We supply spraying contractors, who refill at the field's edge and drive between small farms all day.
We need a crop-spraying drone that one crew can carry, open, fill and fly within minutes.

1. Volume: 30,000 a year.
2. Payload: 30 litres (30 kg) of spray liquid.
3. Power: our field chargers serve packs of 51.8 V nominal. With a full tank it shall hover on no more than 11 kW, for at least 0.13 h a pack. Packs change without tools.
4. Lift: total thrust at least 1.6 times the full take-off weight. With one motor dead it must still come down under control.
5. Mass: at most 45 kg with its pack and an empty tank, so that two people can lift it.
6. Transport: standing on its own feet, it fits 1,400 x 1,100 x 1,000 mm high in a pickup bed. Packing and opening need no tools and leave no loose parts.
7. Safety: the motors must not start unless everything that packs away is locked open.
8. Spraying: at least 6 litres a minute through standard flat-fan tips with a 15 mm flange. Front and rear halves are controlled separately.
9. Ground: full-tank touchdowns of 3 g on rough headlands.
10. Environment: pesticide, liquid fertiliser, dust, and a hose-down every evening.
11. Cost: factory cost below 3,500 US dollars without the pack.
12. Means: we are a drone maker with an assembly hall, an electronics line and a small machine shop. Suppliers nearby offer moulding in plastics and rubber, forging, composites, sheet work, extrusion, casting, tube work, machining and coating.

## Design

## What 71 kg in the air asks for

A mass budget of 36.5 kg with a 10.1 kg pack is too low: adding up the pieces gives nearer 41 kg, an estimate still to be weighed, so I size for 41 + 30 = 71 kg, or 697 N.

- Hover: 697 / 6 = 116 N a rotor.
- Peak: 210 N a rotor, 1,260 N in all.
- Touchdown at 3 g: 3 x 697 / 4 = 523 N a leg.

| Choice | Taken | Alternative, and why it loses |
|---|---|---|
| Rotors | six, 964 mm | Four would each need 294 N at the 75 kg limit, and discs of 1.18 m for the same power; with one dead there is no balance. Eight add a third more motors, hinges and controllers to the cost. |
| Packing | hinged arms | Arms that unplug part a power pair, a data cable and a wet hose each time. |
| Tank | hung through the frame | Wholly below the frame, a tank of the same 292 x 230 mm plan would be about 470 mm deep, and end 30 mm above the ground. |
| Arm tube | 7075, 1.2 mm wall | Carbon is stiff for its mass but costs several times as much a metre. The price aim decides. |

## Rotors and motors

Four side arms and a nose and a tail arm put the side rotors 1,007 mm apart, which leaves about 42 mm between tips.

Each motor drives its rotor directly. It gives 6 N m continuously and 10.4 N m at peak. Thrust follows torque, so hover takes 10.4 x 116 / 210 = 5.7 N m. At 77 rpm/V, 6 N m needs about 48 A in the winding. The lower of two 6001 bearings takes the 210 N of thrust, a small part of its static rating.

The blades fold on 8 mm bolts. A clamp across the top puts each bolt in double shear and lets the two blades' pulls cancel. Vanes under the rotor disc draw air up through the windings.

## Four long arms past one tank

On upright pins, the front and rear arms of a side would fold into the same space. I lean the pins instead: 11 degrees at the front, so that the arm rises as it swings back; 7 and 8 degrees at the rear, so that it drops as it swings forward. The folded motors then lie about 690 and 320 mm above the ground. The rear arms fold first. Nose and tail arms fold straight down.

In flight the tube's worst moment at the root's mouth is 210 N x 0.66 m = 139 N m. On a section modulus of 2,190 mm³ that is 63 MPa.

## The hinge that must not open

A side hinge sees 210 N x 0.767 m = 161 N m. If the pin took all of it across ears 51.5 mm apart, each end would carry 3.1 kN, or about 62 MPa of shear in 8 mm. In fact the root also butts on the fork, and a hook on the far side holds it there. The hook's pull is up to 2.2 kN by estimate, still to be tested.

- The hook is undercut by 6 degrees, so load draws it shut.
- Its catch is an eccentric sleeve, turned at assembly until the play is gone.
- A ring, turned by hand, puts a block under the latch's handle.
- A magnet in the hook faces a sensor in the fork. The motors start only with all six home.

## Frame, tank and legs

Two 25 x 80 mm box rails join a cast frame at each end. With all rotors at peak and no relief from the tank's weight, a rail sees up to 197 N m, and stays below 40 MPa across the section at the tank's screw holes, or about 93 (3 x 31) at a hole's edge, where 6061-T6 yields near 275. Each frame is a tub closed by a floor plate, its lower chord.

The tank's narrow sump hangs between the rails and its wide head rests on them. Its middle lies 22 mm ahead of the aircraft's, against the pack's 180 mm behind. Blow moulding would be quicker, but a parison stretched into so deep a sump thins at the floor, so I take rotational moulding.

Seen from above, the foot stands 103 mm from the leg's top: 523 N x 103 mm / 741 mm³ = about 73 MPa in the 28 mm tube. A diagonal brace joins the legs and carries the radar.

## Spray in two halves

Sixteen size 01 tips pass about 0.45 litres a minute each at 4 bar: 7.2 in all. Each side arm carries a bar with two; nose and tail each carry a lance with four. One pump feeds the front three arms and one the rear three, so each gives 3.6 of its rated 4 litres a minute. Eight valves, shut at rest, stop the drip near the tips.

## Current, cables and hoses

Hover draws about 35 A an arm: 6 x 35 x 51.8 = 10.9 kW. For 0.13 h that is 1.42 kWh, so I choose a 29 Ah pack of 1.50 kWh.

Flown to the last, a pack would drop the aircraft. The electronics take up to 65 W besides the motors, or 8 Wh in 0.13 h. What is left over, 1,502 - 1,414 - 8 = 80 Wh, hovers a full tank for 26 s; coming down from 10 m at 0.5 m/s takes 20 s. So at 80 Wh the flight controller lands the aircraft by itself. It reckons the charge from the pack's resting voltage and the currents that the speed controllers report, and counts 65 W more for the electronics and 62 W for each running pump.

AWG10 pairs run inside rails and tubes, with slack for folding laid in waves. Rubber bungs with a hole for each lead or bundle shut the ends. Hoses run along the arms in stretched bands. Each speed controller sits in a finned case below its motor, which keeps the heavy phase leads short.

## Pieces, materials and processes

At 30,000 aircraft, a piece used six times is made 180,000 times. That pays for dies, and milling is kept to seats and bores.

| Pieces | Material | Process | What it asks of the shape |
|---|---|---|---|
| Frames, forks, roots, latches, mounts, cases, motor bodies, leg sockets | aluminium A380 | die casting, then machined seats and holes | draft, even walls, slides for cable ways |
| Arm tubes | 7075-T6 | sawn, drilled in a jig | holes that clock motor to hinge |
| Rails, braces, stems, bars, skids | 6061-T6 | sawn, drilled where needed | straight stock |
| Legs | 6061-T6 | bent soft, then aged | one 60 mm bend |
| Floors | 5052-H32, 2 mm | stamped | flat, press nuts |
| Blades, tube clamps, spray fittings | PA6-GF30 | injection moulding | split halves, cored channels |
| Claws, bands, safety rings | TPU | injection moulding | parts that stretch or grip |
| Shells, covers | ASA | injection moulding | draft, screw wells |
| Tank | HDPE, 3 mm | rotational moulding | mouth and ports cut later |

Motor cores, pumps, valves, meter, radar, cameras, antennas and pack are bought.

## Putting together and reaching inside

Rails and frames come first, then skids, brace and forks. Arms arrive complete with motor and controller, and are hinged on with their leads through the fork. Spray gear, boards, floors, tank, covers and rotors follow, and the pack drops in last.

Each floor comes off with fourteen screws, the front one after its belly pan. The flight controller lies under its own gasketed lid, below the nose shell. A sprung catch frees the pack.

## Against the brief

| Need | Verdict |
|---|---|
| 30,000 a year | processes chosen for it; tank moulding needs several moulds |
| 30 litres | about 30 to the brim by volume; to be measured |
| 11 kW, 0.13 h | 10.94 kW and 0.13 h before the landing starts, calculated with the electronics and the pumps off, without the mass that step 1 adds; to be tested |
| Tool-free pack change | met: a thumb tab draws the catch, and the pack lifts out |
| Thrust 1.6 times | 1.8 calculated; to be tested |
| One motor dead | four balanced rotors give 840 N against 697 N, but steering them also turns the heading; to be tested after step 4 |
| 45 kg | about 41 kg; to be weighed |
| Transport | met: about 1,175 x 990 x 800 mm, blades parked, within 1,400 x 1,100 x 1,000 |
| No tools or loose parts | met: latches, rings, arms and blades move by hand and stay attached; the minutes are to be timed |
| No start unlocked | the six arm latches are sensed, to be tested; missed for the blades, which have no lock and swing out as they spin; see step 1 below |
| 6 litres a minute, two halves | 7.2 calculated, through tips with the 15 mm flange; to be tested |
| 3 g touchdown | about 73 MPa in the leg if all four share the load; one alone could see about 290, past its yield (step 4); to be drop-tested |
| Chemicals, hose-down | coated castings, seals; the boards' varnish isn't in the model yet and must be added; to be tested |
| Cost | not costed: quotes must be added up against the 3,500 dollars; metal tubes, castings and shared pieces serve it |

Weak spots I accept, the first and third only with steps 2 and 3 below:

- The required hover uses about 95 percent of the pack.
- The tank has almost no air space; if it measures under 30 litres, its head must grow.
- All six motors at peak would draw about 510 A (6 x 35 x (210 / 116)^1.5) through a 250 A socket, so the flight controller keeps such bursts short; step 3 sets how short.
- The parked blades, not the arms, set the packed width.

Four steps hold up the release. The model below doesn't have the first yet; the next two are tests, the last is sums:

1. Give each blade a catch that locks it open, and each arm a sensor that bars the start until both its catches are home. How to read them on a rotor that may stand at any angle has to be worked out; cost and mass will rise, and as the 11 kW has room for 0.2 kg at most (71 x (((11 - 0.065) / 10.88)^(2/3) - 1)), any more must be saved elsewhere.
2. Land a full tank on the last 80 Wh, with cold and worn packs too. If it takes more, that cuts into the 0.13 h and the pack must grow, which presses on the 11 kW.
3. Heat-test the battery socket, the arms' plugs and the pack's own fuse and cut-off at 510 A, to set how long a burst may last, and at 257 A (4 x 35 x (6 / 4)^1.5) for a whole descent on four rotors. If the fuse or cut-off opened in flight, the aircraft would drop. The socket and its terminal bushes are rated 250 A, below 257, so they must be larger ones unless their makers allow this. Test the motors too, at 8.6 N m (5.7 x 6 / 4) against 6 continuous.
4. Work out a four-rotor descent that lets the heading turn, and ask the buyer whether it counts as under control. Work out one braced leg's share on uneven ground; if it passes the yield, the tube's wall must thicken.

design.py (build123d, millimetres) builds the pieces and their assembly, and ends with product, the parts list, where each made piece names the folder of its shop programs. Its other words: bodies: what moves as one, the first standing still; joins: how the copies of a body hold; joints: a tree, each at 0 in the pose drawn; stops: copies that meet at the end of a range; springs: their two ends; order: each copy with the way it comes from, and how far; show: about six seconds of the product at work; carries: the load of its use; yearly: how many are made in a year; spec: the ratings, loads, sizes and flows of such a product; drives: what moves each axis; tools: tool points with their payload; balances: it walks, flies, swims or balances; harnesses: wires and cables with their ends, holds and runs, cut to length. Part 1 of 4:

FILE: design.py
"""Folding six-rotor crop sprayer with a 30 litre tank. The nose points to -y, the aircraft's left is +x."""
import math
from collections import defaultdict, namedtuple
from functools import cache, partial

from build123d import *


# Rotor pattern: where each motor's axis crosses its arm's axis
SIDE_MOTOR, END_MOTOR = (947, 504, 562), (0, 866, 653)
SWEEP, SIDE_RISE, END_RISE = 17, 1.2, 8
SIDE_ARM, END_ARM = 752, 438  # from the root's plate to the motor
FRONT_ROLL, REAR_ROLL, REAR_SKEW = 11, 7, 8  # lean of the fold pins
FRONT_FOLD, REAR_FOLD, END_FOLD = 105, 105, 94
THRUST, SPRAY_PRESSURE = 210, 4  # newtons of a rotor at peak torque, and bar

# Casting and moulding
DRAFT, CAST_WALL, SHELL_WALL, STOCK = 2, 2.5, 2.5, 0.4
SLIT, NYLON_SLIT = 0.8, 0.4  # between the halves of a cast or a moulded tube clamp, so that its screws squeeze the tube

TUBE_D, TUBE_WALL, TUBE_START, TUBE_END = 50, 1.2, 12, 72
PEG_X, PEG_D = -104, 6  # clocks the motor mount
BUNG_X, BUNG_T, BUNG_D = -114, 4, TUBE_D - 2 * TUBE_WALL + 1
LEAD_HOLES = {"GND": 5.1, "VBAT": 5.1, "bus": 2.8, "antenna": 2.3}  # each round lead has a tight hole of its own
BUNG_WAYS = {"GND": (-5.5, -4), "VBAT": (5.5, -4), "bus": (11, 8), "antenna": (-11, 8)}  # y and z as at the motor

# Fold hinge: x along the arm, z along the pin, y the way it folds
PIN_Y, PIN_D, LUG_R = 32, 8, 11
FORK_BACK, FORK_FACE, FORK_IN, FORK_OUT, FORK_HALF = -27, -20, 30, 37.5, 43
FORK_SCREWS, CABLE_WAY = [(y, z) for y in (-26, 26) for z in (-17, 17)], 38
PLATE_X, PLATE_T, PLATE_HALF, EAR_IN, EAR_OUT, EAR_HEEL = 15, 6, 31, 22.5, 28.95, -25
ROOT_D, ROOT_L, GLUE_GAP, CROSS_BOLT_X, CROSS_BOSS = 56, 92, 0.1, 62, 30
BUSH_D, BUSH_L, BUSH_FLANGE = 10, 5.5, 15
FORK_GROOVE, FORK_WAYS = 41, {"GND": (9, -4.5), "VBAT": (9, 4.5), "bus": (6, 12.5), "antenna": (6, -12.5)}

# Latch
CATCH, CATCH_D, CATCH_THROW, LATCH_PIVOT, LATCH_PIN_D = (-4, -35), 10, 0.7, (38, -38), 4
CATCH_BOLT, CATCH_HALF = (CATCH[0], CATCH[1] + CATCH_THROW), FORK_IN - 0.03
LATCH_HALF, LATCH_EAR, LATCH_END, LATCH_LIFT, LATCH_SHANK, HOOK_UNDERCUT = 7.5, (8, 12), 104, 12, 14, 6
HOOK_R, SHANK_FLANGES = 4.5, (3.5, 5.5)
SPRING_X, SPRING_SEAT, SPRING_L, SPRING_FREE, SPRING_D, SPRING_WIRE = 58, -30, 13, 19, 9, 1
SENSOR_Y, SENSOR_D, SENSOR_REACH, SENSOR_TAIL, LOCK_MAGNET, MAGNET_D, MAGNET_L = -34, 6, 9.5, 10, (-13.6, -40.5), 4, 8
SAFETY_X, SAFETY_L, SAFETY_WALL, SAFETY_TURN, SAFETY_PLAY = 53, 22, 2, 48, 0.3

# Motor mount and controller case: origin on the tube's axis, x outward
POD_R, POD_SHOULDER, POD_BRIM, POD_BRIM_R, POD_TOP, POD_TOP_R, POD_ROOF = 64, 17, 25, 56, 30, 33, 2.5
POD_WALL, END_WALL, POD_FLOOR, FIN_H, FIN_PITCH = 2, 6, -43, 6, 9
SADDLE_END, SADDLE_R, COLLAR_X, COLLAR_R, CHANNEL_HALF = -142, 27.3, -110, 30, 29.5
CLAMP_LUGS, LUG_H = [(x, y) for x in (-126, -86) for y in (-35, 35)], 7
CASE_WELLS = [(22, -42), (22, 42)]
ESC_X, ESC_W, ESC_Z, ESC_SCREWS = (-49, 39), 66, -37, [(x, y) for x in (-44, 34) for y in (-28, 28)]
WHIP_X, WHIP_L, FOOT_SCREWS, LAMP_Z, LENS_L = 46, 96, [(0, -20), (0, 20)], -34, 33
GROMMETS, SEAL_X, CORD_D, SQUEEZE = [(-100, -13.5), (-100, 13.5)], -138.5, 1.5, 0.2  # rubber seals are squeezed by a fifth
MAT_X, MAT_SIZE, MAT_T = (6, 31), (14, 42), 1  # thermal pads under the low and the high transistors
POD_VENTS, POD_VENT_Z, COLLAR_GROOVE = (-120, 120), -9, (-131, -121)

# Motor 100 x 18, heights above the tube's axis
BASE_D, BASE_T, TOWER_D, SEAT_D, MOTOR_PCD = 100, 3, 35, 62, 46
STATOR_D, STATOR_Z, STATOR_H, SLOTS, MAGNETS = 100, 40, 18, 36, 42
BELL_D, RING_BORE, RING_Z, BELL_UNDER, BELL_TOP, BELL_PCD = 108, 105, (38, 63), 64, 66.5, 46
SHAFT_D, BEARING_D, BEARING_W, LOWER_BEARING, UPPER_BEARING, WAVE_H = 12, 28, 8, 30.2, 48, 0.8  # bearings 6001
SHAFT_HEAD, SHIM_T, CLIP_GROOVE, CLIP_T = 16, 0.5, 9, 1.1  # E-clip DIN 6799 9

# Rotor, 38 inches
PIVOT_R, PIVOT_D, PIVOT_L, PIVOT_SUNK, PIVOT_PLAY, WASHER_T = 36, 8, 20, 5, 0.03, 1.6
SLIP_D, SLIP_T, EYE_BUSH_D, EYE_BUSH_L = 20, 1, 14, 6  # PTFE washers and the bush in the blade's eye
CONES, CONE_T, CONE_FITTED = 3, 0.6, 0.8  # disc springs in series, each 1.05 free: 300 N on the blade's washers, 0.75 from slack and 0.6 from flat
DISC_D, DISC_T, PIVOT_Z, POST_D, EYE_R, EYE_T = 112, 2, 81, 38, 16, 6.4
DISC_SEAT_R, VANE_H, WINDOWS = 29, 4, range(0, 360, 45)
BLADE_FOLD = (-120, 119.5)
# distance from the pivot, leading edge, trailing edge, thickness, pitch angle
BLADE_ROWS = [(10, 11.5, -11.5, 5.8, 0), (30, 14.5, -15, 6.2, 6), (60, 21, -27, 6.2, 18), (95, 27, -40, 6, 22), (135, 29, -45, 5.5, 21),
              (190, 28, -43, 5, 18), (260, 24, -37, 4.4, 15), (330, 19, -31, 3.6, 12), (395, 13, -25, 2.8, 10),
              (430, 6, -22, 2.2, 9), (446, -6, -20, 1.6, 9)]

# Frame
RIM_Z, DECK_Z, NECK_Z, NECK_HALF, PAD_T = 500, 587, 628, 47, 8
FRAME_BACK, BAY_END, BAY_HALF = 222, 255, 138
RAIL_X, RAIL_W, RAIL_H, RAIL_WALL, RAIL_HALF = 163.5, 25, 80, 1.5, 226
RAIL_BOLT_X, RAIL_BOLT_Y, RAIL_BOLT_Z, LEDGE_END, CRUSH_D, CRUSH_WALL = 157.5, (158, 210), 590, 151, 8, 1
FRAME_DRAFT, WEB_IN, WEB_T, LAND_T, MOUTH_PLAY = 1.2, RAIL_X + RAIL_W / 2 + 2, 3, 5.5, (2, 0.3)
JAMB_X, LINTEL_T, LEDGE_ROOT = 139, 16, 236
CLIP_X, CLIP_Y, CLIP_TAB, RIVET_HOLE = 171, (-60, 110), 2.4, 4.1
FLOOR_T, FLOOR_WAY, RADAR_WAY, GAUGE_WAY, GROMMET_HOLE = 2, 17, (-105, -262), (-100, 556), 8
FRONT_FLOOR_SCREWS = [(s * x, y) for s in (-1, 1) for x, y in ((110, -228), (140, -316.5), (41.5, -362))]
REAR_FLOOR_SCREWS = [(s * x, y) for s in (-1, 1) for x, y in ((116, -261), (116, -339), (41.5, -366))]
FRONT_PAD_ROW, REAR_PAD_ROW, PAD_SCREW_PITCH, PAD_SCREW_COUNT = (186.8, -265), (188.5, -272), 12, 4
FC_Y, FC_SIZE, DAMPER_H = -272, (70, 72), 10
FC_SCREWS = [(x, FC_Y + y) for x in (-20, 20) for y in (-31, 31)]
RADIO_SCREWS, DECK_WINDOW_X, DECK_WINDOW = [(0, FC_Y - 33), (0, FC_Y + 33)], 70, (50, 68)
LID_SIZE, LID_R, LID_H, LID_T, LID_RIM, LID_EAR, LID_GASKET_T, LID_SEAL = (205, 85), 11, 30, 2, 4.5, 4, 2, 1.4
LID_SCREWS = [(x, y) for x in (-108, 108) for y in (-12, 12)]
RTK, SHELL_SCREWS = (152, -250), [(x, y) for x in (-112, 112) for y in (-242, -302)]
PDB_Y, PDB_SIZE, PDB_Z, PCB_T, SPRAY_SIZE, STACK_H = 300, (176, 76), 578, 1.6, (114, 72), 30
STACK_SCREWS = [(x, y) for x in (-52, 52) for y in (-31, 31)]
SOCKET_Y, SOCKET_PINS, SOCKET_SCREW_X, SOCKET_H, SOCKET_FLOAT, CONTACT_H, TERMINAL_D = 278, 14, 47, 22, 1, 18, 10
COVER_SCREWS = [(-110, -305), (110, -305)]
PAN_SCREWS = [(x, y) for x in (-75, 75) for y in (-240, -308)]
PAN_Z, CAMERA_Y, CAMERA_SCREW_X, PANEL_SCREW = 464, -386, 26, (22, 520)

# Landing gear
SKID_X, SKID_Z, SPLAY, RAKE, KNEE_Y, KNEE_R = 257, 20, 8, 22, 402, 60
LEG_D, LEG_WALL, LEG_FOOT, LEG_TOP, SKID_D, SKID_HALF, SKID_BOLT_Y = 28, 1.4, 254, 472, 25, 306, 263
COLLAR_Y, COLLAR_L, COLLAR_D = 290, 42, 40
SOCKET_L, SOCKET_BOLT, SOCKET_PLATE = 46, 26, 6
BRACE_Z, BRACE_D, BRACE_START, TEE_L, HUB_L, CLAMP_WALL = 224, 16, 14, 56, 62, 3
RADAR_D, RADAR_H, RADAR_SCREW = 92, 100, 30
CLAW_AT, CLAW_W, CLAW_T, CLAW_LIP = {-1: (172, 536), 1: (192, 562)}, 22, 5, 2  # how far toward the nose or the tail, and how high

# Tank, 30 litres: height, half width, half length, corner radius
TANK_Y, TANK_WALL = -22, 3
TANK_ROWS = [(308, 146, 115, 30), (610, 149.5, 117, 30), (582, 206, 126, 44), (647, 220, 127, 44), (714, 207, 120, 44)]
FILLER, FILLER_LEAN, NECK_D, CAP_D, CAP_H = (195, 746), 29, 116, 134, 22
NECK_LUG, NECK_LUG_Z, CAP_GASKET_D, CAP_GASKET_W, CAP_GASKET_T, CAP_SEAL = 3.5, (9, 13), 123, 9, 6, 4
VENT_HOLES, VENT_STEM, UMBRELLA_D = (9.5, 4, 2.5), 3, 16  # pitch circle, count and size
GAUGE_X, GAUGE_TOP, DRAIN_Y = -126, 736, -76
TROUGH_R, TROUGH_DEPTH = 220, 7  # the hollow across the top
SADDLE_RISE = 120  # of the suction hoses' clip above the tank's floor
TANK_SCREW_Y, STRIP_SIZE, STRIP_T = (-82, 82), (22, 144), 2

# Battery and pumps
BATTERY_SIZE, BATTERY_Y, BATTERY_Z, GUIDE_Z = (260, 145, 278), 180.5, 382, (508, 578)
SLIDE_Y, SLIDE_SIZE, SLIDE_H, SLIDE_TAB, SLIDE_TAIL, SLIDE_GRIP, SLIDE_TRAVEL, SLIDE_PLAY = 303, (24, 40), 8, (26, 29.5), 49, 6, 7, 0.3
SLIDE_SPRING_D, SLIDE_WIRE, SLIDE_SPRING_L, SLIDE_SPRING_FREE, SLIDE_SCREWS = 8, 0.8, 22, 30, [(-21, 28), (21, 28)]
PUMP, PUMP_SCREW, PUMP_H, SUCTION_D, METER_Y, SPLITTER_Y = (135, 300), 29, 136, 12, 272, (274, 346)

# Spray gear
STEM_D, STEM_X, BAR_Z, BAR_D, BAR_OUT, BAR_IN, SPRAY_WALL = 22, -200, -277, 20, 175, 100, 1
NOZZLE_OUT, NOZZLE_D, NOZZLE_DROP, TIP_D, HOSE_D, BARB_Z = 16, 20, 25, 15, 8, 16  # tips have the standard 15 mm flange
NOZZLE_LUG, NOZZLE_LUG_Z, NOZZLE_BORE, DETENT = 2, (5, 9), 12, 0.5
VALVE_Y, VALVE_D, VALVE_H, VALVE_PORT, VALVE_STUD, HOSE_BANDS = 31, 28, 46, 10, 20, (-625, -400)
LANCE_Z, LANCE_NOZZLES, LANCE_HALF, LANCE_BORE, FOOT_H, FOOT_T = -246, (62, 100), 113, 8.4, 36, 5


# ---------------------------------------------------------------- sketches and features

PITCH = {3: 0.5, 4: 0.7, 5: 0.8, 6: 1, 10: 1.5}
CLEAR = {3: 3.4, 4: 4.5, 5: 5.5, 6: 6.6}
UP, DOWN = (0, 0, 1), (0, 0, -1)
Bore = namedtuple("Bore", "at along d depth tap thread ream", defaults=(0, 0, 0))


def sin(a):
    return math.sin(math.radians(a))


def cos(a):
    return math.cos(math.radians(a))


def tan(a):
    return math.tan(math.radians(a))


def ring_of(d, count, start=0):
    return [(d / 2 * cos(start + 360 * k / count), d / 2 * sin(start + 360 * k / count)) for k in range(count)]


def both_sides(points):
    """An outline from its half at +x."""
    return points + [(-p[0], *p[1:]) for p in reversed(points) if p[0]]


def facing(at, z, x=None):
    return Plane(origin=at, z_dir=z, x_dir=x)


def spot(place, *point):
    return (place * Pos(*point)).position


def heading(place, *way):
    return spot(place, *way) - place.position


def outline(points, radius=0):
    """A polygon; a third number rounds that corner."""
    with BuildSketch() as sketch:
        Polygon(*[p[:2] for p in points], align=None)
        for p in points:
            if r := p[2] if len(p) > 2 else radius:
                fillet(sketch.vertices().sort_by_distance((*p[:2], 0))[0], r)
    return sketch.sketch


def oblong(x0, x1, y0, y1, radius=0):
    return outline([(x0, y0), (x1, y0), (x1, y1), (x0, y1)], radius)


def centred(size, radius=0, at=(0, 0), more=0):
    (x, y), (a, b) = at, (v / 2 + more for v in size)
    return oblong(x - a, x + a, y - b, y + b, radius + more)


def discs(d, points=((0, 0),)):
    with BuildSketch() as sketch:
        with Locations(*points):
            Circle(d / 2)
    return sketch.sketch


def hexagon(flats):
    return outline(ring_of(flats / cos(30), 6))


def pad(sketch, z0, z1, draft=0, on=Plane.XY, mode=Mode.ADD):
    """Extrudes a sketch from z0 to z1 of a plane, narrowing by the draft."""
    way = Vector(0, 0, z1 - z0)
    prisms = extrude(sketch.faces(), way.length, dir=way.normalized(), mode=Mode.PRIVATE).solids()
    if draft:
        prisms = [p.draft([f for f in p.faces() if abs(f.normal_at().Z) < 0.5], facing((0, 0, 0), way), draft) for p in prisms]
    add([on * (Pos(0, 0, z0) * p) for p in prisms], mode=mode)


def pocket(sketch, z0, z1, draft=0, on=Plane.XY):
    pad(sketch, z0, z1, draft, on, Mode.SUBTRACT)


def turned(profile, on=Plane.XY, mode=Mode.ADD):
    """Revolves (radius, height) points about a plane's normal."""
    return revolve(on * (Plane.XZ * outline(profile).face()), Axis(on.origin, on.z_dir), mode=mode)


def bosses(points, d, z0, z1, draft=DRAFT, on=Plane.XY, mode=Mode.ADD):
    """Round posts, d across at z0 and narrowing toward z1."""
    h, way = abs(z1 - z0), on.z_dir * math.copysign(1, z1 - z0)
    planes = [facing(on.from_local_coords((x, y, z0)), way, on.x_dir.rotate(Axis((0, 0, 0), way), 37)) for x, y in points]
    add([Solid.make_cone(d / 2, d / 2 - h * tan(draft), h, p) if draft else Solid.make_cylinder(d / 2, h, p) for p in planes], mode=mode)


def cored(points, d, z0, z1, draft=DRAFT, on=Plane.XY):
    bosses(points, d, z0, z1, draft, on, Mode.SUBTRACT)


def tapped(at, along, size, thread):
    return Bore(at, along, round(size - PITCH[size], 1), thread + 2 * PITCH[size], size, thread)


def reamed(at, along, d, depth):
    return Bore(at, along, round(d - (0.2 if d < 13 else 0.5), 1), depth, ream=d)


def drill(holes):
    """Cuts holes with their drill points; threads are plain at the major diameter."""
    tools = []
    for h in holes:
        r, thread = (h.ream or h.d) / 2, [(h.tap / 2, 0), (h.tap / 2, h.thread), (h.d / 2, h.thread)]
        section = outline([(0, 0), *(thread if h.tap else [(r, 0)]), (r, h.depth), (0, h.depth + 0.3 * h.d)])
        tools.append(facing(h.at, h.along) * Solid.revolve(Plane.XZ * section.face(), 360, Axis.Z))
    add(tools, mode=Mode.SUBTRACT)


def drilled(blank, holes):
    with BuildPart() as piece:
        add(blank)
        drill(holes)
    return piece.part


def mirrored(part, plane):
    with BuildPart() as piece:
        add(part.mirror(plane))
    return piece.part


def tube(d, wall, z0, z1, holes=()):
    with BuildPart() as piece:
        turned([(d / 2 - wall, z0), (d / 2, z0), (d / 2, z1), (d / 2 - wall, z1)])
        if holes:
            drill(holes)
    return piece.part


# ---------------------------------------------------------------- skeleton

class Arm:
    """One arm's frames: at the motor, at the root's plate and in the hinge."""

    def __init__(self, name, side, end, roll, skew, fold, hand, blade_angle):
        self.name, self.side, self.end, self.skew, self.fold, self.hand = name, side, end, skew, fold, hand
        x, y, z = SIDE_MOTOR if side else END_MOTOR
        bearing = end * (90 - side * (90 - SWEEP))
        self.length, self.roll = SIDE_ARM if side else END_ARM, roll
        self.motor = Pos(side * x, end * y, z) * Rot(0, 0, bearing) * Rot(0, -(SIDE_RISE if side else END_RISE), 0)
        self.root = self.motor * Pos(-self.length, 0, 0) * Rot(roll, 0, 0)
        self.hinge = self.root * hinge_in_root(skew)
        self.blade_angle, self.rotor = blade_angle, self.motor * Rot(0, 0, blade_angle)

    def folded(self, place):
        pin = self.hinge * Pos(0, PIN_Y, 0)
        return pin * Rot(0, 0, self.fold) * pin.inverse() * place


def hinge_in_root(skew):
    return Rot(0, skew, 0) * Pos(-PLATE_X, 0, 0)


NOSE = Arm("nose", 0, -1, -90, 0, END_FOLD, 1, 5)
FRONT_LEFT = Arm("front left", 1, -1, FRONT_ROLL, 0, FRONT_FOLD, -1, 48)
REAR_LEFT = Arm("rear left", 1, 1, 180 + REAR_ROLL, REAR_SKEW, REAR_FOLD, 1, 8)
TAIL = Arm("tail", 0, 1, -90, 0, END_FOLD, -1, 100)
REAR_RIGHT = Arm("rear right", -1, 1, -REAR_ROLL, -REAR_SKEW, REAR_FOLD, 1, 110)
FRONT_RIGHT = Arm("front right", -1, -1, 180 - FRONT_ROLL, 0, FRONT_FOLD, -1, 135)
ARMS = [NOSE, FRONT_LEFT, REAR_LEFT, TAIL, REAR_RIGHT, FRONT_RIGHT]
CORNERS = [(1, -1), (1, 1), (-1, 1), (-1, -1)]
ABOUT = Rot(0, 0, 180)
ENDS = {-1: Pos(), 1: ABOUT}


def leg_place(side, end):
    """A leg's plane: x along the skid toward its end, y up the splay."""
    up = Vector(-side * sin(SPLAY), 0, cos(SPLAY))
    return facing((side * SKID_X, 0, SKID_Z), Vector(0, end, 0).cross(up), (0, end, 0)).location


def on_leg(side, end, height):
    """A frame on a leg's axis, z pointing down it and x in the plane of its bend."""
    return leg_place(side, end) * facing((KNEE_Y - height * tan(RAKE), height, 0), (sin(RAKE), -cos(RAKE), 0), (cos(RAKE), sin(RAKE), 0)).location


TEE_HEIGHT = (BRACE_Z - SKID_Z) / cos(SPLAY)
BRACE_WAY = on_leg(1, 1, TEE_HEIGHT).position - Vector(0, 0, BRACE_Z)
BRACE_BEARING = math.degrees(math.atan2(BRACE_WAY.Y, BRACE_WAY.X))
TEE_ANGLE = BRACE_WAY.get_angle(heading(on_leg(1, 1, TEE_HEIGHT), *UP))
BRACE_END = round(BRACE_WAY.length) - 21


# ---------------------------------------------------------------- fold hinge

FORK_PIN_HOLES = [reamed((0, PIN_Y, FORK_OUT), DOWN, PIN_D + 0.03, 2 * FORK_OUT + 2)] + [Bore((*CATCH_BOLT, s * FORK_OUT), (0, 0, -s), 6.1, 10) for s in (-1, 1)]
FORK_FOOT_HOLES = [Bore((FORK_FACE, y, z), (-1, 0, 0), CLEAR[6], 10) for y, z in FORK_SCREWS] + [tapped((FORK_BACK, SENSOR_Y, 0), (1, 0, 0), SENSOR_D, 10)]


@cache
def fork_casting():
    with BuildPart() as fork:
        with BuildSketch() as cheek:
            add(outline([(FORK_BACK, -FORK_HALF), (CATCH[0] + 7.5, -FORK_HALF + 1, 7), (LUG_R, 10, 20), (LUG_R, FORK_HALF - 1, LUG_R - 0.5), (FORK_BACK, FORK_HALF + 0.3)]))
        extrude(amount=FORK_OUT, both=True)
        gap = FORK_IN - STOCK
        pocket(outline([(FORK_FACE, 1 - gap, 1), (LUG_R + 2, -gap), (LUG_R + 2, gap), (FORK_FACE, gap - 1, 1)]), -50, 50, on=Plane.XZ)
        cored([(0, 0)], CABLE_WAY + 1, FORK_FACE, FORK_BACK, 5, Plane.YZ)
        cored([(0, 0)], FORK_GROOVE, FORK_BACK, FORK_BACK + BUNG_T, 5, Plane.YZ)  # with the frame's pad, a groove for the bung
        for s in (-1, 1):
            for x1, y0, y1 in ((1, -27, -5), (4, -1, 20)):
                pocket(oblong(FORK_FACE - 1, x1, y0, y1, 3), s * FORK_OUT, s * (FORK_OUT - 3), 8)
    return fork.part


def make_hinge_fork():
    with BuildPart() as fork:
        add(fork_casting())
        pocket(oblong(FORK_FACE, LUG_R + 2, -50, 50), -FORK_IN, FORK_IN)
        drill(FORK_PIN_HOLES + FORK_FOOT_HOLES)
    return fork.part


def root_holes(skew):
    hinge = hinge_in_root(skew)
    down = heading(hinge, *DOWN)
    return [reamed(spot(hinge, 0, PIN_Y, EAR_OUT), down, BUSH_D, 2 * EAR_OUT + 2),
            reamed(spot(hinge, *LATCH_PIVOT, LATCH_EAR[1] + 1), down, LATCH_PIN_D - 0.02, 2 * LATCH_EAR[1] + 3),
            *(Bore((CROSS_BOLT_X, 0, s * CROSS_BOSS), (0, 0, -s), CLEAR[5], 8) for s in (-1, 1))]


ROOT_BORE = TUBE_D / 2 - STOCK / 2
ROOT_CORE = [(0, -12), (CABLE_WAY / 2, -12), (CABLE_WAY / 2 + 0.5, 3), (ROOT_BORE - 2.5, 6), (ROOT_BORE - 2.2, TUBE_START + STOCK), (ROOT_BORE - 1.4, TUBE_START + STOCK),
             (ROOT_BORE, ROOT_L - 1.5), (ROOT_BORE + 1.5, ROOT_L + 1), (0, ROOT_L + 1)]


@cache
def root_casting(skew):
    """The barrel lies along x; ears, latch lugs and spring seat stand square to the fold pin."""
    hinge = Plane(hinge_in_root(skew))
    across = Plane(hinge.location * Plane.XZ.location)
    back, front, ear = PLATE_X - PLATE_T / 2, PLATE_X + PLATE_T / 2, EAR_OUT + 1.2
    with BuildPart() as root:
        turned([(0, -9), (ROOT_D / 2, -9), (ROOT_D / 2, ROOT_L - 0.5), (ROOT_D / 2 - 0.5, ROOT_L), (0, ROOT_L)], Plane.YZ)
        split(bisect_by=facing((0, 0, 0), hinge.x_dir), keep=Keep.TOP)
        with BuildPart():
            half = [(front, PLATE_HALF + 1), (back - 0.5, PLATE_HALF + 1), (back - 0.5, ear), (FORK_FACE - 3, ear), (FORK_FACE - 3, EAR_IN), (back, EAR_IN, 1.5)]
            clevis = outline(half + [(p[0], -p[1], *p[2:]) for p in reversed(half)])
            pad(clevis, 0, PLATE_HALF, 1.2, across)
            pad(clevis, 0, -PIN_Y - LUG_R, 1.2, across)
            ears = outline([(FORK_FACE - STOCK, 0), (FORK_FACE + 1, EAR_HEEL, 4), (2, EAR_HEEL), (back - 1, -PLATE_HALF), (front + 1, -PLATE_HALF), (front + 1, PLATE_HALF),
                            (LUG_R, PLATE_HALF), (LUG_R - 0.5, PIN_Y + LUG_R - 0.5, 10), (FORK_FACE + 9, PIN_Y + LUG_R - 0.5, 10), (FORK_FACE + 0.4, 12)])
            pad(ears, -40, 40, on=hinge, mode=Mode.INTERSECT)
        x, y = LATCH_PIVOT
        with BuildPart():
            for s in (-1, 1):
                pad(oblong(x - 20, x + 20, *sorted((s * (LATCH_EAR[0] - 0.4), s * (LATCH_EAR[1] + 0.6)))), 15, 50, 1.5, across)
            pad(outline([(x - 14, -15), (x - 5, y - 5.5, 4), (x + 5, y - 5.5, 4), (x + 14, -15)]), -20, 20, on=hinge, mode=Mode.INTERSECT)
        bosses([(SPRING_X, 0)], SPRING_D + 3, 21, -SPRING_SEAT, 3, across)
        bosses([(SPRING_X, 0)], SPRING_D - 2 * SPRING_WIRE - 1, -SPRING_SEAT, 5 - SPRING_SEAT, 6, across)
        for s in (-1, 1):
            turned([(0, 24), (6.5, 24), (6, CROSS_BOSS - 0.15), (2.8, CROSS_BOSS), (0, CROSS_BOSS)], facing((CROSS_BOLT_X, 0, 0), (0, 0, s)))
        turned(ROOT_CORE, Plane.YZ, Mode.SUBTRACT)
    return root.part


def arm_root(skew):
    with BuildPart() as root:
        add(root_casting(skew))
        cored([(0, 0)], TUBE_D + GLUE_GAP, ROOT_L + 1, TUBE_START, 0, Plane.YZ)
        for s in (-1, 1):
            pocket(oblong(FORK_FACE - 5, LUG_R + 0.3, -50, 50), s * EAR_OUT, s * 45, on=Plane(hinge_in_root(skew)))
        split(bisect_by=Plane(hinge_in_root(skew) * Plane.YZ.offset(FORK_FACE).location), keep=Keep.TOP)  # flats that butt on the fork
        drill(root_holes(skew))
    return root.part


def make_arm_root():
    return arm_root(0)


def make_rear_left_root():
    return arm_root(REAR_SKEW)


def make_rear_right_root():
    return arm_root(-REAR_SKEW)


LATCH_HOLES = [Bore((*LATCH_PIVOT, LATCH_HALF), DOWN, LATCH_PIN_D + 0.1, 2 * LATCH_HALF + 2), Bore((*LOCK_MAGNET, LATCH_HALF), DOWN, MAGNET_D + GLUE_GAP, MAGNET_L)]
SLEEVE_HOLES = [Bore((0, CATCH_THROW, s * CATCH_HALF), (0, 0, -s), 6.2, CATCH_HALF + 0.5) for s in (-1, 1)] + [Bore((0, -CATCH_D / 2, 2 * LATCH_HALF), (0, 1, 0), 3, 3)]


def make_catch_sleeve():
    """An eccentric. It is turned with a pin until the hook has no play, and then clamped between the fork's cheeks."""
    with BuildPart() as sleeve:
        pad(discs(CATCH_D), -CATCH_HALF, CATCH_HALF)
        drill(SLEEVE_HOLES)
    return sleeve.part


@cache
def latch_casting():
    """A hook with a lead-in ramp at one end and a thumb handle at the other. The hook is undercut, so that a load draws it shut.
    While the arm is folded, a heel rests on the root's plate and keeps the ramp in the catch's way."""
    (cx, cy), (px, py), under = CATCH, LATCH_PIVOT, SPRING_SEAT - SPRING_L
    face = lambda y: cx - CATCH_D / 2 / cos(HOOK_UNDERCUT) + (y - cy) * tan(HOOK_UNDERCUT)
    tip, rest, heel = cy + 3, cy - CATCH_D / 2, -PLATE_HALF - 0.7
    back, nose = rest - LATCH_SHANK, face(cy) - 10
    side = outline([(face(tip), tip, 0.6), (face(tip) - 2, tip, 0.8), (nose, rest - 0.5, 1), (nose + 3, back, 6), (px, back, 20), (SPRING_X, under - 5, 20),
                    (LATCH_END, under - 5, 1.2), (LATCH_END, under - 1.5, 1.2), (SPRING_X + 10, under, 5), (px + 11, under, 2), (px + 4, py + 5, 3), (px - 4, py + 5, 3),
                    (px - 13, rest + 1, 4), (PLATE_X + 3, heel, 1), (PLATE_X - 2, heel, 1), (PLATE_X - 8, rest, HOOK_R), (face(rest), rest, HOOK_R)])
    low, high = back + SHANK_FLANGES[0], rest - SHANK_FLANGES[1]
    web = outline([(cx - 9, low, 2), (px + 2, low, 5), (px + 10, high - 2.5, 1), (px + 10, high, 1), (px + 4, high + 2, 5),
                   (PLATE_X + 6, high + 2, 10), (PLATE_X - 6, high, 10), (cx - 9, high, 2)])
    with BuildPart() as latch:
        for s in (-1, 1):
            pad(side, 0, s * LATCH_HALF, DRAFT)
            pocket(web, s * LATCH_HALF, s * 2, 3)
            cored([(PLATE_X + 1, rest + 2)], 6.5, s * LATCH_HALF, s * 2, 3)
            cored([LATCH_PIVOT], LATCH_PIN_D - 0.6, s * LATCH_HALF, 0)
            cored([LOCK_MAGNET], MAGNET_D - 0.6, s * LATCH_HALF, 0)
        turned([(0, -under + 1), (2.8, -under + 1), (2.4, -under - 3.3), (0, -under - 3.6)], facing((SPRING_X, 0, 0), (0, -1, 0)))
    return latch.part


def make_latch():
    return drilled(latch_casting(), LATCH_HOLES)


def make_latch_spring():
    return tube(SPRING_D, SPRING_WIRE, 0, SPRING_L)


SAFETY_D, BLOCK_TOP, NOTCH_HALF, NOTCH_DEPTH = ROOT_D + 2 * SAFETY_WALL, SPRING_L - SPRING_SEAT - SAFETY_PLAY, 17.7, CROSS_BOLT_X - SAFETY_X + 6.5
SAFETY_BLOCK = Plane.XY.rotated((0, 0, 90 - SAFETY_TURN / 2))


def safety_notches(more=0):
    return discs(SAFETY_D + 1.6 + more) & oblong(-SAFETY_D, SAFETY_D, -NOTCH_HALF - more, NOTCH_HALF + more)


def safety_hollow(more=0):
    return oblong(SAFETY_D / 2 + 0.2 - more, BLOCK_TOP - 3 + more, -5.2 - more, 5.2 + more, 1.5)


def make_safety_ring():
    """The second lock. Turned by hand on the root's barrel, which it grips, it brings its block under the latch's handle."""
    with BuildPart() as ring:
        bosses([(0, 0)], SAFETY_D, 0, SAFETY_L, 0.6)
        pad(safety_notches(4.4), 0, 4, 1)
        pad(discs(2 * BLOCK_TOP) & oblong(20, BLOCK_TOP + 1, -8, 8), 0, SAFETY_L, 0.6, SAFETY_BLOCK)
        pocket(safety_hollow(), 0, SAFETY_L, 0.6, SAFETY_BLOCK)
        pocket(safety_notches(), 0, NOTCH_DEPTH, 1)
        cored([(0, 0)], ROOT_D - 0.2, 0, SAFETY_L, 0.6)
    return ring.part


def arm_tube_holes(arm):
    """Along z from the root's plate; x is the motor's axis."""
    way = Vector(cos(arm.roll), sin(arm.roll), 0)
    return [Bore(way * TUBE_D / 2 + Vector(0, 0, CROSS_BOLT_X), -way, CLEAR[5], TUBE_D + 1), Bore((TUBE_D / 2, 0, arm.length + PEG_X), (-1, 0, 0), PEG_D + 0.2, 4)]


def arm_tube(arm):
    return tube(TUBE_D, TUBE_WALL, TUBE_START, arm.length - TUBE_END, arm_tube_holes(arm))


def lead_holes(ways, antenna):
    return [(LEAD_HOLES[lead], at) for lead, at in ways.items() if antenna or lead != "antenna"]


def bung(d, ways, antenna):
    with BuildPart() as disc:
        pad(discs(d), 0, BUNG_T)
        for size, at in lead_holes(ways, antenna):
            cored([at], size, 0, BUNG_T, 0)
    return disc.part


FORK_BUNG_D = FORK_GROOVE + 0.4


def make_tube_bung():
    """Seals the tube inboard of the peg's hole, and grips the leads ahead of their terminals."""
    return bung(BUNG_D, BUNG_WAYS, False)


def make_front_tube_bung():
    return bung(BUNG_D, BUNG_WAYS, True)


def make_fork_bung():
    """Comes threaded on the arm's leads and is snapped in behind their plugs: it shuts the frame and keeps the leads off the cast edges."""
    return bung(FORK_BUNG_D, FORK_WAYS, False)


def make_front_fork_bung():
    return bung(FORK_BUNG_D, FORK_WAYS, True)


def make_short_tube():
    return arm_tube(NOSE)


def make_front_left_tube():
    return arm_tube(FRONT_LEFT)


def make_front_right_tube():
    return arm_tube(FRONT_RIGHT)


def make_rear_left_tube():
    return arm_tube(REAR_LEFT)


def make_rear_right_tube():
    return arm_tube(REAR_RIGHT)


# ---------------------------------------------------------------- motor mount

MOTOR_SCREWS = ring_of(MOTOR_PCD, 4, 45)
PHASE_WAY, PHASE_SLOT, LEAD_SLEEVE, LEAD_OUT_Z, CUP_FLOOR = (-41, 0), (10, 22), (6, 18), POD_BRIM - 5, 24
SEAL_GROOVE = [(0, SEAL_X - 1.3), (TUBE_D / 2 - 1, SEAL_X - 1.3), *((TUBE_D / 2 + CORD_D * (1 - SQUEEZE), SEAL_X + s * 0.85) for s in (-1, 1)), (TUBE_D / 2 - 1, SEAL_X + 1.3), (0, SEAL_X + 1.3)]
MOUNT_HOLES = ([Bore((x, y, POD_TOP), DOWN, CLEAR[4], POD_ROOF + 1) for x, y in MOTOR_SCREWS]
               + [Bore((x, y, SLIT), UP, CLEAR[4], LUG_H) for x, y in CLAMP_LUGS] + [tapped((x, y, SLIT), UP, 4, 10) for x, y in CASE_WELLS])


@cache
def mount_casting():
    """The motor stands on a pedestal, so that air reaches the windows in its base over the brim, and spray runs off."""
    inner, roof, eaves, (g0, g1) = POD_R - POD_WALL, POD_TOP - POD_ROOF, POD_BRIM - POD_ROOF, COLLAR_GROOVE
    with BuildPart() as mount:
        bands = [(COLLAR_R, SADDLE_END + 1, 1), (COLLAR_R, g0, 1), (SADDLE_R, g0 + 1, 1), (SADDLE_R, g1 - 1, 1), (COLLAR_R, g1, 1), (COLLAR_R, COLLAR_X, 1)]
        turned([(0, SADDLE_END), (TUBE_D / 2, SADDLE_END), *bands, (SADDLE_R, COLLAR_X + 2, 1), (SADDLE_R, -54, 3), (SADDLE_R - 5, -48), (0, -48)], Plane.YZ)
        split(bisect_by=Plane.XY, keep=Keep.TOP)
        turned([(0, 0), (POD_R, 0), (POD_R - 0.8, POD_SHOULDER, 5), (POD_BRIM_R, POD_BRIM, 3), (POD_TOP_R + 1.5, POD_BRIM, 1), (POD_TOP_R, POD_TOP, 1), (0, POD_TOP)])
        pad(oblong(CLAMP_LUGS[0][0], -50, -CHANNEL_HALF, CHANNEL_HALF), 0, SLIT + POD_WALL, 3)
        for x, y in CLAMP_LUGS:
            pad(oblong(x - 6, x + 6, *sorted((y * 0.7, y * 1.16)), 4), 0, LUG_H, 3)
        turned([(0, 0), (inner, 0), (inner - 0.8, POD_SHOULDER - 1, 3), (POD_BRIM_R - 0.5, eaves, 3), (POD_TOP_R - 0.7, eaves, 2), (POD_TOP_R - 2.2, roof, 1), (0, roof)],
               mode=Mode.SUBTRACT)
        turned([(0, SADDLE_END - 1), (TUBE_D / 2, SADDLE_END - 1), (TUBE_D / 2, -TUBE_END), (TUBE_D / 2 - 3, 1 - TUBE_END), (TUBE_D / 2 - 3, -50), (0, -50)], Plane.YZ, Mode.SUBTRACT)
        bosses([(PEG_X, 0)], PEG_D + 0.1, TUBE_D / 2 + 1, TUBE_D / 2 - 3, 4)
        bosses(CASE_WELLS, 10, eaves + 1, 0, 1.8)
        turned(SEAL_GROOVE, Plane.YZ, Mode.SUBTRACT)
        bosses([(0, 0)], BEARING_D, roof + 1, CUP_FLOOR - POD_WALL, 5)  # a shut cup under the shaft's end
        cored([(0, 0)], BEARING_D - 4, POD_TOP, CUP_FLOOR, 5)
        pocket(centred(PHASE_SLOT, 4, PHASE_WAY), eaves, POD_BRIM, 3)
        split(bisect_by=Plane.XY.offset(SLIT), keep=Keep.TOP)
    return mount.part


def make_motor_mount():
    return drilled(mount_casting(), MOUNT_HOLES)


def make_lead_seal():
    """Fills the roof's slot round the motor's leads."""
    with BuildPart() as seal:
        pad(centred(PHASE_SLOT, 4, more=SQUEEZE), 0, POD_ROOF)
        pocket(centred(LEAD_SLEEVE, 2, more=-SQUEEZE), 0, POD_ROOF)
    return seal.part


CASE_END = facing((SADDLE_END - LAMP_Z * tan(DRAFT), 0, LAMP_Z), (-cos(DRAFT), 0, -sin(DRAFT)), (0, 1, 0))
VENT_SEATS = [Rot(0, 0, angle) * Pos(POD_R + POD_VENT_Z * tan(DRAFT), 0, POD_VENT_Z) * Rot(0, 90 + DRAFT, 0) for angle in POD_VENTS]
CASE_HOLES = ([tapped((x, y, 0), DOWN, 4, LUG_H + 4) for x, y in CLAMP_LUGS] + [Bore((x, y, SLIT), DOWN, CLEAR[4], 6) for x, y in CASE_WELLS]
              + [tapped((x, y, ESC_Z), DOWN, 3, 6) for x, y in ESC_SCREWS] + [tapped((x, y, POD_FLOOR - FIN_H), UP, 4, 6) for x, y in FOOT_SCREWS]
              + [tapped((WHIP_X, 0, POD_FLOOR - FIN_H), UP, 10, 13), Bore(CASE_END.origin, -CASE_END.z_dir, 5.1, END_WALL + 1)]
              + [tapped(seat.position, heading(seat, *DOWN), 4, 9) for seat in VENT_SEATS])


@cache
def case_casting():
    floor, fins = POD_FLOOR + POD_WALL, POD_FLOOR - FIN_H
    with BuildPart() as case:
        for inset, end, mode in ((0, 0, Mode.ADD), (POD_WALL, END_WALL, Mode.SUBTRACT)):
            r, z = POD_R - inset, POD_FLOOR + inset
            turned([(0, 0), (r, 0), (r + z * tan(DRAFT), z, 8 - inset), (0, z)], mode=mode)
            pad(oblong(SADDLE_END + end, -30, inset - CHANNEL_HALF, CHANNEL_HALF - inset, 5 - inset), 0, z, DRAFT, mode=mode)
        with BuildPart():
            for angle in POD_VENTS:  # ribs for the vent screws' threads
                pad(oblong(POD_R - 7.5, POD_R + 2, -5, 5, 2), floor - 0.5, POD_VENT_Z + 5, 1.6, Plane.XY.rotated((0, 0, angle)))
            turned([(0, 0), (POD_R - 1, 0), (POD_R - 1 + floor * tan(DRAFT), floor - 1, 7), (0, floor - 1)], mode=Mode.INTERSECT)
        for x, y in CLAMP_LUGS:
            pad(oblong(x - 6, x + 6, *sorted((y * 0.8, y * 1.16)), 4), 0, -LUG_H - 2, 3)
            pad(oblong(x - 2.2, x + 2.2, *sorted((y * 0.25, y * 0.8))), floor - 0.5, -8, 1.7)  # saddle ribs
        turned([(0, SADDLE_END - 1), (TUBE_D / 2, SADDLE_END - 1), (TUBE_D / 2, -TUBE_END), (0, -TUBE_END)], Plane.YZ, Mode.SUBTRACT)
        turned(SEAL_GROOVE, Plane.YZ, Mode.SUBTRACT)
        for k in range(-3, 4):
            y = k * FIN_PITCH
            start = -40 if abs(k) == 3 else -88 if k else SADDLE_END + 6
            pad(oblong(start, 36 if k else WHIP_X, y - 1.1, y + 1.1, 1), POD_FLOOR + 0.5, fins, 3)
        bosses(ESC_SCREWS, 8, POD_FLOOR + 0.5, fins, 5)
        bosses(ESC_SCREWS, 7, floor - 0.5, ESC_Z, 5)
        bosses(FOOT_SCREWS, 9, POD_FLOOR + 0.5, fins, 5)
        bosses(FOOT_SCREWS, 8, floor - 0.5, floor + 2, 8)
        bosses([(WHIP_X, 0)], 18, POD_FLOOR + 0.5, fins, 5)
        bosses([(WHIP_X, 0)], 17, floor - 0.5, floor + 2, 8)
        for x in MAT_X:
            pad(centred(MAT_SIZE, 2, (x, 0)), floor - 0.5, ESC_Z - MAT_T * (1 - SQUEEZE), 8)
        bosses(CASE_WELLS, 15, floor - 0.5, SLIT - 0.2, 1.6)  # short of the mount, so that the clamp can draw up
        cored(CASE_WELLS, 11, POD_FLOOR, -4, 1.6)
        cored(GROMMETS, 8.3, floor, POD_FLOOR, 5)
        cored([(WHIP_X, 0)], 7.8, fins, floor + 2, 4)
    return case.part


def make_controller_case():
    return drilled(case_casting(), CASE_HOLES)


GASKET_W, GASKET_T = 3.2, 1


def gasket_outline():
    """Round the case's rim and along both sides of the tube, where it meets the tube's ring."""
    def edge(r, half):
        start = math.degrees(math.asin(half / r)) - 180
        step = -2 * start / 8
        corners = [(r / cos(step / 2) * cos(start + (k + 0.5) * step), r / cos(step / 2) * sin(start + (k + 0.5) * step), r - 1) for k in range(8)]
        return [(SADDLE_END + 2, -half), (r * cos(start), -half), *corners, (r * cos(start), half), (SADDLE_END + 2, half)]
    return edge(POD_R, CHANNEL_HALF) + edge(POD_R - GASKET_W, CHANNEL_HALF - GASKET_W)[::-1]


def make_case_gasket():
    with BuildPart() as gasket:
        pad(outline(gasket_outline()), 0, GASKET_T)
    return gasket.part


def lens_body(inset):
    with BuildPart() as body:
        pad(oblong(inset - 19, 19 - inset, inset - 8, 8 - inset, 6 - inset), 0, LENS_L - inset, 4)
        fillet(body.faces().sort_by(Axis.Z)[-1].edges(), 3 - inset)
    return body.part


def make_lamp_lens():
    with BuildPart() as lens:
        add(lens_body(0))
        add(lens_body(2), mode=Mode.SUBTRACT)
    return lens.part


def make_thermal_pad():
    with BuildPart() as mat:
        pad(centred(MAT_SIZE, 2), 0, MAT_T)
    return mat.part


# ---------------------------------------------------------------- motor

BASE_HOLES = [tapped((x, y, POD_TOP), UP, 4, 10) for x, y in MOTOR_SCREWS]
BASE_TOP, BEARING_TOP, BEARING_SEAT = STATOR_Z + STATOR_H, UPPER_BEARING + BEARING_W, BEARING_D + 0.02


@cache
def base_casting():
    seat, tower, bore, flange = SEAT_D / 2, TOWER_D / 2, BEARING_D / 2 - STOCK, POD_TOP + BASE_T
    with BuildPart() as base:
        turned([(bore, POD_TOP), (BASE_D / 2, POD_TOP), (BASE_D / 2 - 0.3, flange + 3), (BASE_D / 2 - 2, flange + 3), (BASE_D / 2 - 2.3, flange, 1), (seat + 2.3, flange, 1),
                (seat + 2, STATOR_Z), (seat + 0.9, STATOR_Z), (seat + 0.3, BASE_TOP), (seat - 2, BASE_TOP), (seat - 2.9, flange, 1), (tower + 0.5, flange, 1), (tower - 0.4, BASE_TOP),
                (11, BASE_TOP), (11.2, BEARING_TOP), (bore - 0.9, BEARING_TOP)])
        bosses(MOTOR_SCREWS, 12.5, flange - 1, POD_TOP + 8, 4)
        for angle in WINDOWS:  # cooling windows; the phase leads pass through one
            pocket(oblong(-PHASE_WAY[0] - 5, -PHASE_WAY[0] + 4, -10, 10, 3), flange, POD_TOP, 6, Plane.XY.rotated((0, 0, angle)))
    return base.part


def make_motor_base():
    seat, bore = SEAT_D / 2 - 0.02, BEARING_SEAT / 2
    with BuildPart() as base:
        add(base_casting())
        turned([(seat, STATOR_Z), (seat + 3, STATOR_Z), (seat + 3, BASE_TOP), (seat - 0.5, BASE_TOP), (seat, BASE_TOP - 0.5)], mode=Mode.SUBTRACT)
        turned([(0, POD_TOP), (bore + 0.5, POD_TOP), (bore, POD_TOP + 0.5), (bore, BEARING_TOP), (0, BEARING_TOP)], mode=Mode.SUBTRACT)
        drill(BASE_HOLES)
    return base.part


BELL_SCREWS = ring_of(BELL_PCD, 4, 45)
BELL_HOLES = [tapped((x, y, BELL_TOP), DOWN, 4, 11) for x, y in BELL_SCREWS]
SPIGOT_Z, HUB_Z = RING_Z[1] - 3.5, BEARING_TOP + WAVE_H


@cache
def bell_casting():
    r, spigot, hub = BELL_D / 2, RING_BORE / 2 + STOCK, SHAFT_D / 2 - STOCK
    with BuildPart() as bell:
        turned([(hub, HUB_Z), (8.7, HUB_Z), (8.9, BASE_TOP + 1), (10, BELL_UNDER, 1), (r - 4, BELL_UNDER, 1), (r - 3.6, SPIGOT_Z), (spigot - 0.15, SPIGOT_Z), (spigot + 0.1, RING_Z[1]),
                (r, RING_Z[1]), (r, BELL_UNDER), (r - 4, BELL_TOP), (hub - 0.5, BELL_TOP)])
        bosses(BELL_SCREWS, 9, BELL_UNDER + 1, BELL_TOP - 8, 4)
        for angle in WINDOWS:
            pocket(outline([(30, -7), (47, -13), (47, 13), (30, 7)], 3), BELL_UNDER, BELL_TOP, 6, Plane.XY.rotated((0, 0, angle)))
    return bell.part


def make_motor_bell():
    spigot, bore = RING_BORE / 2 - 0.02, SHAFT_D / 2 - 0.02
    with BuildPart() as bell:
        add(bell_casting())
        turned([(spigot - 0.4, SPIGOT_Z), (BELL_D / 2, SPIGOT_Z), (BELL_D / 2, RING_Z[1]), (spigot, RING_Z[1]), (spigot, SPIGOT_Z + 0.4)], mode=Mode.SUBTRACT)
        cored([(0, 0)], 2 * bore, HUB_Z, BELL_TOP, 0)
        drill(BELL_HOLES)
    return bell.part


SHAFT_END, SHAFT_TOP, CLIP_Z = POD_TOP - 4.5, BELL_TOP + 2, LOWER_BEARING - SHIM_T


def make_motor_shaft():
    r, groove = SHAFT_D / 2, CLIP_Z - 1.3
    with BuildPart() as shaft:
        turned([(0, SHAFT_END), (r - 0.5, SHAFT_END), (r, SHAFT_END + 0.5), (r, groove), (CLIP_GROOVE / 2, groove), (CLIP_GROOVE / 2, CLIP_Z), (r, CLIP_Z),
                (r, BELL_TOP), (SHAFT_HEAD / 2, BELL_TOP), (SHAFT_HEAD / 2, SHAFT_TOP), (0, SHAFT_TOP)])
    return shaft.part


SPACER_L = UPPER_BEARING - LOWER_BEARING - BEARING_W


def make_bearing_spacer():
    """Passes the thrust from the lower bearing's outer ring to the upper one, and so to the tower's lip."""
    return tube(BEARING_D - 0.2, 2.4, 0, SPACER_L)


def make_stator():
    """The lamination stack: a yoke with hammer-headed teeth."""
    r, yoke = STATOR_D / 2, SEAT_D / 2 + 4.5
    tooth = [(yoke, -1.4), (r - 2, -1.4), (r - 1.4, -3.4), (r - 0.1, -3.4), (r - 0.1, 3.4), (r - 1.4, 3.4), (r - 2, 1.4), (yoke, 1.4)]
    with BuildPart() as stator:
        pad(outline([(x * cos(a) - y * sin(a), x * sin(a) + y * cos(a)) for a in range(0, 360, 360 // SLOTS) for x, y in tooth]), STATOR_Z, BASE_TOP)
        cored([(0, 0)], SEAT_D, STATOR_Z, BASE_TOP, 0)
    return stator.part


def make_winding():
    """A coil round each tooth, and the ring of links beneath them."""
    r0, r1 = SEAT_D / 2 + 5.5, STATOR_D / 2 - 2.5
    with BuildPart() as coil:
        pad(oblong(-3, 3, STATOR_Z - 3, BASE_TOP + 3, 2.5), r0, r1, on=Plane.YZ)
        pocket(oblong(-1.4, 1.4, STATOR_Z, BASE_TOP), r0, r1, on=Plane.YZ)
    with BuildPart() as winding:
        turned([(r0 + 2, STATOR_Z - 4), (r1 - 4, STATOR_Z - 4), (r1 - 4, STATOR_Z - 2), (r0 + 2, STATOR_Z - 2)])
        pad(centred(LEAD_SLEEVE, 2, PHASE_WAY), STATOR_Z - 3.5, LEAD_OUT_Z)  # sleeve round the three leads
        with PolarLocations(0, SLOTS):
            add(coil.part)
    return winding.part


def make_magnet_ring():
    with BuildPart() as ring:
        add(tube(BELL_D, (BELL_D - RING_BORE) / 2, *RING_Z))
        with BuildSketch(Plane.XY.offset(STATOR_Z)):
            with PolarLocations(STATOR_D / 2 + 1.7, MAGNETS):
                Rectangle(2.4, 6)
        extrude(amount=STATOR_H)
    return ring.part


# ---------------------------------------------------------------- rotor

PIVOTS = [(PIVOT_R, 0), (-PIVOT_R, 0)]
BLADE_Z, PIVOT_SEAT = PIVOT_Z + SLIP_T + EYE_T / 2, PIVOT_Z - PIVOT_SUNK
CLAMP_Z, CLAMP_TOP = PIVOT_Z + 2 * SLIP_T + EYE_T, PIVOT_SEAT + PIVOT_L - CONES * CONE_FITTED

DISC_HOLES = ([tapped((x, y, PIVOT_SEAT), DOWN, 6, 14) for x, y in PIVOTS] + [Bore((x, y, BELL_TOP), UP, CLEAR[4], DISC_T + 0.5) for x, y in BELL_SCREWS]
              + [reamed((0, 0, BELL_TOP), UP, SHAFT_HEAD + 0.03, 4)])
DISC_UNDER = BELL_TOP + VANE_H


@cache
def disc_casting():
    """Shields the motor and carries the blades; the hollow post stops the folded blades. Its brim stands clear of the bell on
    radial vanes: a fan that draws air up through the windings and the bell's windows."""
    r, seat, floor, top, post, post_top = DISC_D / 2, DISC_SEAT_R, BELL_TOP + DISC_T, DISC_UNDER + DISC_T, POST_D / 2, CLAMP_Z - 0.6
    with BuildPart() as disc:
        turned([(7.5, BELL_TOP), (seat, BELL_TOP), (seat + 1.5, DISC_UNDER, 1), (r, DISC_UNDER), (r - 0.2, top, 1), (seat - 0.3, top, 1.5), (seat - 1.5, floor),
                (post, floor), (post - 0.6, post_top), (post - 2.6, post_top), (post - 3.3, floor, 1), (7.7, floor)])
        for angle in WINDOWS:
            pad(oblong(seat + 0.2, r - 3, -1.2, 1.2, 1), DISC_UNDER + 0.5, BELL_TOP, 4, Plane.XY.rotated((0, 0, angle + WINDOWS.step / 2)))
        with BuildPart():
            bosses(PIVOTS, SLIP_D + 2, floor - 1, PIVOT_Z + STOCK, 4)
            turned([(seat - 0.5, BELL_TOP), (r, BELL_TOP), (r, DISC_UNDER + 0.5), (seat, DISC_UNDER + 0.5)], mode=Mode.SUBTRACT)
        bosses(PIVOTS, SLIP_D + 1, DISC_UNDER, BELL_TOP, 6)  # feet that bear on the bell's spokes
        bosses(PIVOTS, 10.5, BELL_TOP + 0.5, BELL_UNDER, 5)
        for s in (-1, 1):
            pad(oblong(*sorted((s * (post - 2), s * (PIVOT_R - 5))), -3, 3), floor - 1, PIVOT_Z - 1, 4)
        cored(PIVOTS, PIVOT_D - STOCK, PIVOT_Z + STOCK, PIVOT_SEAT + STOCK, 4)
        cored(PIVOTS, 4.4, PIVOT_Z, BELL_TOP - 0.5)
    return disc.part


def make_rotor_disc():
    with BuildPart() as disc:
        add(disc_casting())
        cored(PIVOTS, SLIP_D + 4, PIVOT_Z, PIVOT_Z + 1, 0)
        cored(PIVOTS, PIVOT_D + PIVOT_PLAY, PIVOT_Z, PIVOT_SEAT, 0)
        drill(DISC_HOLES)
    return disc.part


BLADE_CLAMP_HOLES = [reamed((x, y, CLAMP_TOP), DOWN, PIVOT_D + PIVOT_PLAY, 7) for x, y in PIVOTS]


@cache
def blade_clamp_casting():
    """Ties the bolts' upper ends in reamed holes, so that the two blades' pulls cancel and each bolt is in double shear."""
    with BuildPart() as clamp:
        pad(outline([(PIVOT_R + 12, -9, 9), (PIVOT_R + 12, 9, 9), (0, 24, 22), (-PIVOT_R - 12, 9, 9), (-PIVOT_R - 12, -9, 9), (0, -24, 22)]), CLAMP_Z, CLAMP_TOP, 6)
        turned([(0, CLAMP_TOP - 1), (17, CLAMP_TOP - 1), (14.5, CLAMP_TOP + 3, 2), (0, CLAMP_TOP + 3)])
        turned([(0, CLAMP_Z), (14, CLAMP_Z), (12.5, CLAMP_TOP, 1.5), (0, CLAMP_TOP)], mode=Mode.SUBTRACT)
    return clamp.part


def make_blade_clamp():
    return drilled(blade_clamp_casting(), BLADE_CLAMP_HOLES)


def blade_line(row, face):
    """Points from the leading to the trailing edge on the back (1), the camber line (0) or the face (-1)."""
    x, lead, trail, thick, pitch = row
    land, bulge = (thick * 0.7, 0) if x < 20 else (thick * 0.4, 0.01) if x < 40 else (0.9, 0.04)
    points = []
    for t in (0, 0.05, 0.15, 0.3, 0.5, 0.7, 0.87, 1):
        y = lead + (trail - lead) * t
        fullness = t ** 0.6 * (1 - t) / 0.347
        points.append(Vector(x, y, y * tan(pitch) + 4 * bulge * (lead - trail) * t * (1 - t) + face * (land + (thick - land) * fullness) / 2))
    return points


@cache
def make_blade_ccw():
    """Pivot on z, span along x, leading edge toward +y."""
    with BuildPart() as blade:
        sections = []
        for row in BLADE_ROWS:
            back, face = blade_line(row, 1), blade_line(row, -1)
            curves = [Edge.make_spline(line, parameters=list(range(len(line)))) for line in (back, face)]
            sections.append(Face(Wire([curves[0], Edge.make_line(back[-1], face[-1]), curves[1], Edge.make_line(face[0], back[0])])))
        loft(sections)
        turned([(0, -EYE_T / 2), (EYE_R - 0.1, -EYE_T / 2, 0.3), (EYE_R, 0), (EYE_R - 0.1, EYE_T / 2, 0.3), (0, EYE_T / 2)], Plane.XY.rotated((0, 0, 180)))
        cored([(0, 0)], EYE_BUSH_D - 0.1, -EYE_T, EYE_T, 0)
    return blade.part


def make_blade_cw():
    return mirrored(make_blade_ccw(), Plane.XZ)


# ---------------------------------------------------------------- frame (both ends are drawn toward -y)

FRONT_PLAN = [(204, -FRAME_BACK), (174, -322)]
REAR_PLAN = [(BAY_HALF, -BAY_END), (BAY_HALF, -FRAME_BACK), (216, -FRAME_BACK), (186, -322), (150, -345)]


def fork_places(end):
    return [ENDS[end] * arm.hinge for arm in ARMS if arm.end == end]


def pad_plane(hinge, inset=0):
    return facing(spot(hinge, FORK_BACK - inset, 0, 0), heading(hinge, 1, 0, 0))


def cable_way_plane(hinge):
    """Square to the slide that cores the way."""
    face = pad_plane(hinge)
    return facing(face.origin, [round(v) for v in face.z_dir])


@cache
def frame_body(end, wall, pad_wall):
    """A cross beam and a neck, cut off at the three faces that take the forks."""
    with BuildPart() as body:
        with BuildSketch() as beam:
            add(outline(both_sides(REAR_PLAN if end > 0 else FRONT_PLAN), 8))
            if wall:
                offset(amount=-wall)
        for plan, top in ((beam.sketch, DECK_Z), (oblong(wall - NECK_HALF, NECK_HALF - wall, -430, -316 - wall, 8 - wall), NECK_Z)):
            with BuildPart() as box:
                pad(plan, RIM_Z, top - wall, FRAME_DRAFT)
                fillet(box.faces().sort_by(Axis.Z)[-1].edges(), 3.5 - wall)
        pad(oblong(wall - NECK_HALF, NECK_HALF - wall, -350, -300), RIM_Z, DECK_Z - wall, FRAME_DRAFT)
        for hinge in fork_places(end):
            split(bisect_by=pad_plane(hinge, pad_wall), keep=Keep.BOTTOM)
    return body.part


PANEL_PLANE = facing(spot(NOSE.hinge, FORK_BACK, 0, 0), heading(NOSE.hinge, 1, 0, 0), (1, 0, 0))
PANEL_SCREWS = [(s * PANEL_SCREW[0], PANEL_SCREW[1] - round(PANEL_PLANE.origin.Z)) for s in (-1, 1)]
RAIL_TOP, UNDER_DECK = RIM_Z + RAIL_H, DECK_Z - CAST_WALL
STACK_POSTS = [(x, y - PDB_Y) for x, y in STACK_SCREWS]
SOCKET_SCREWS = [(s * SOCKET_SCREW_X, -SOCKET_Y) for s in (-1, 1)]
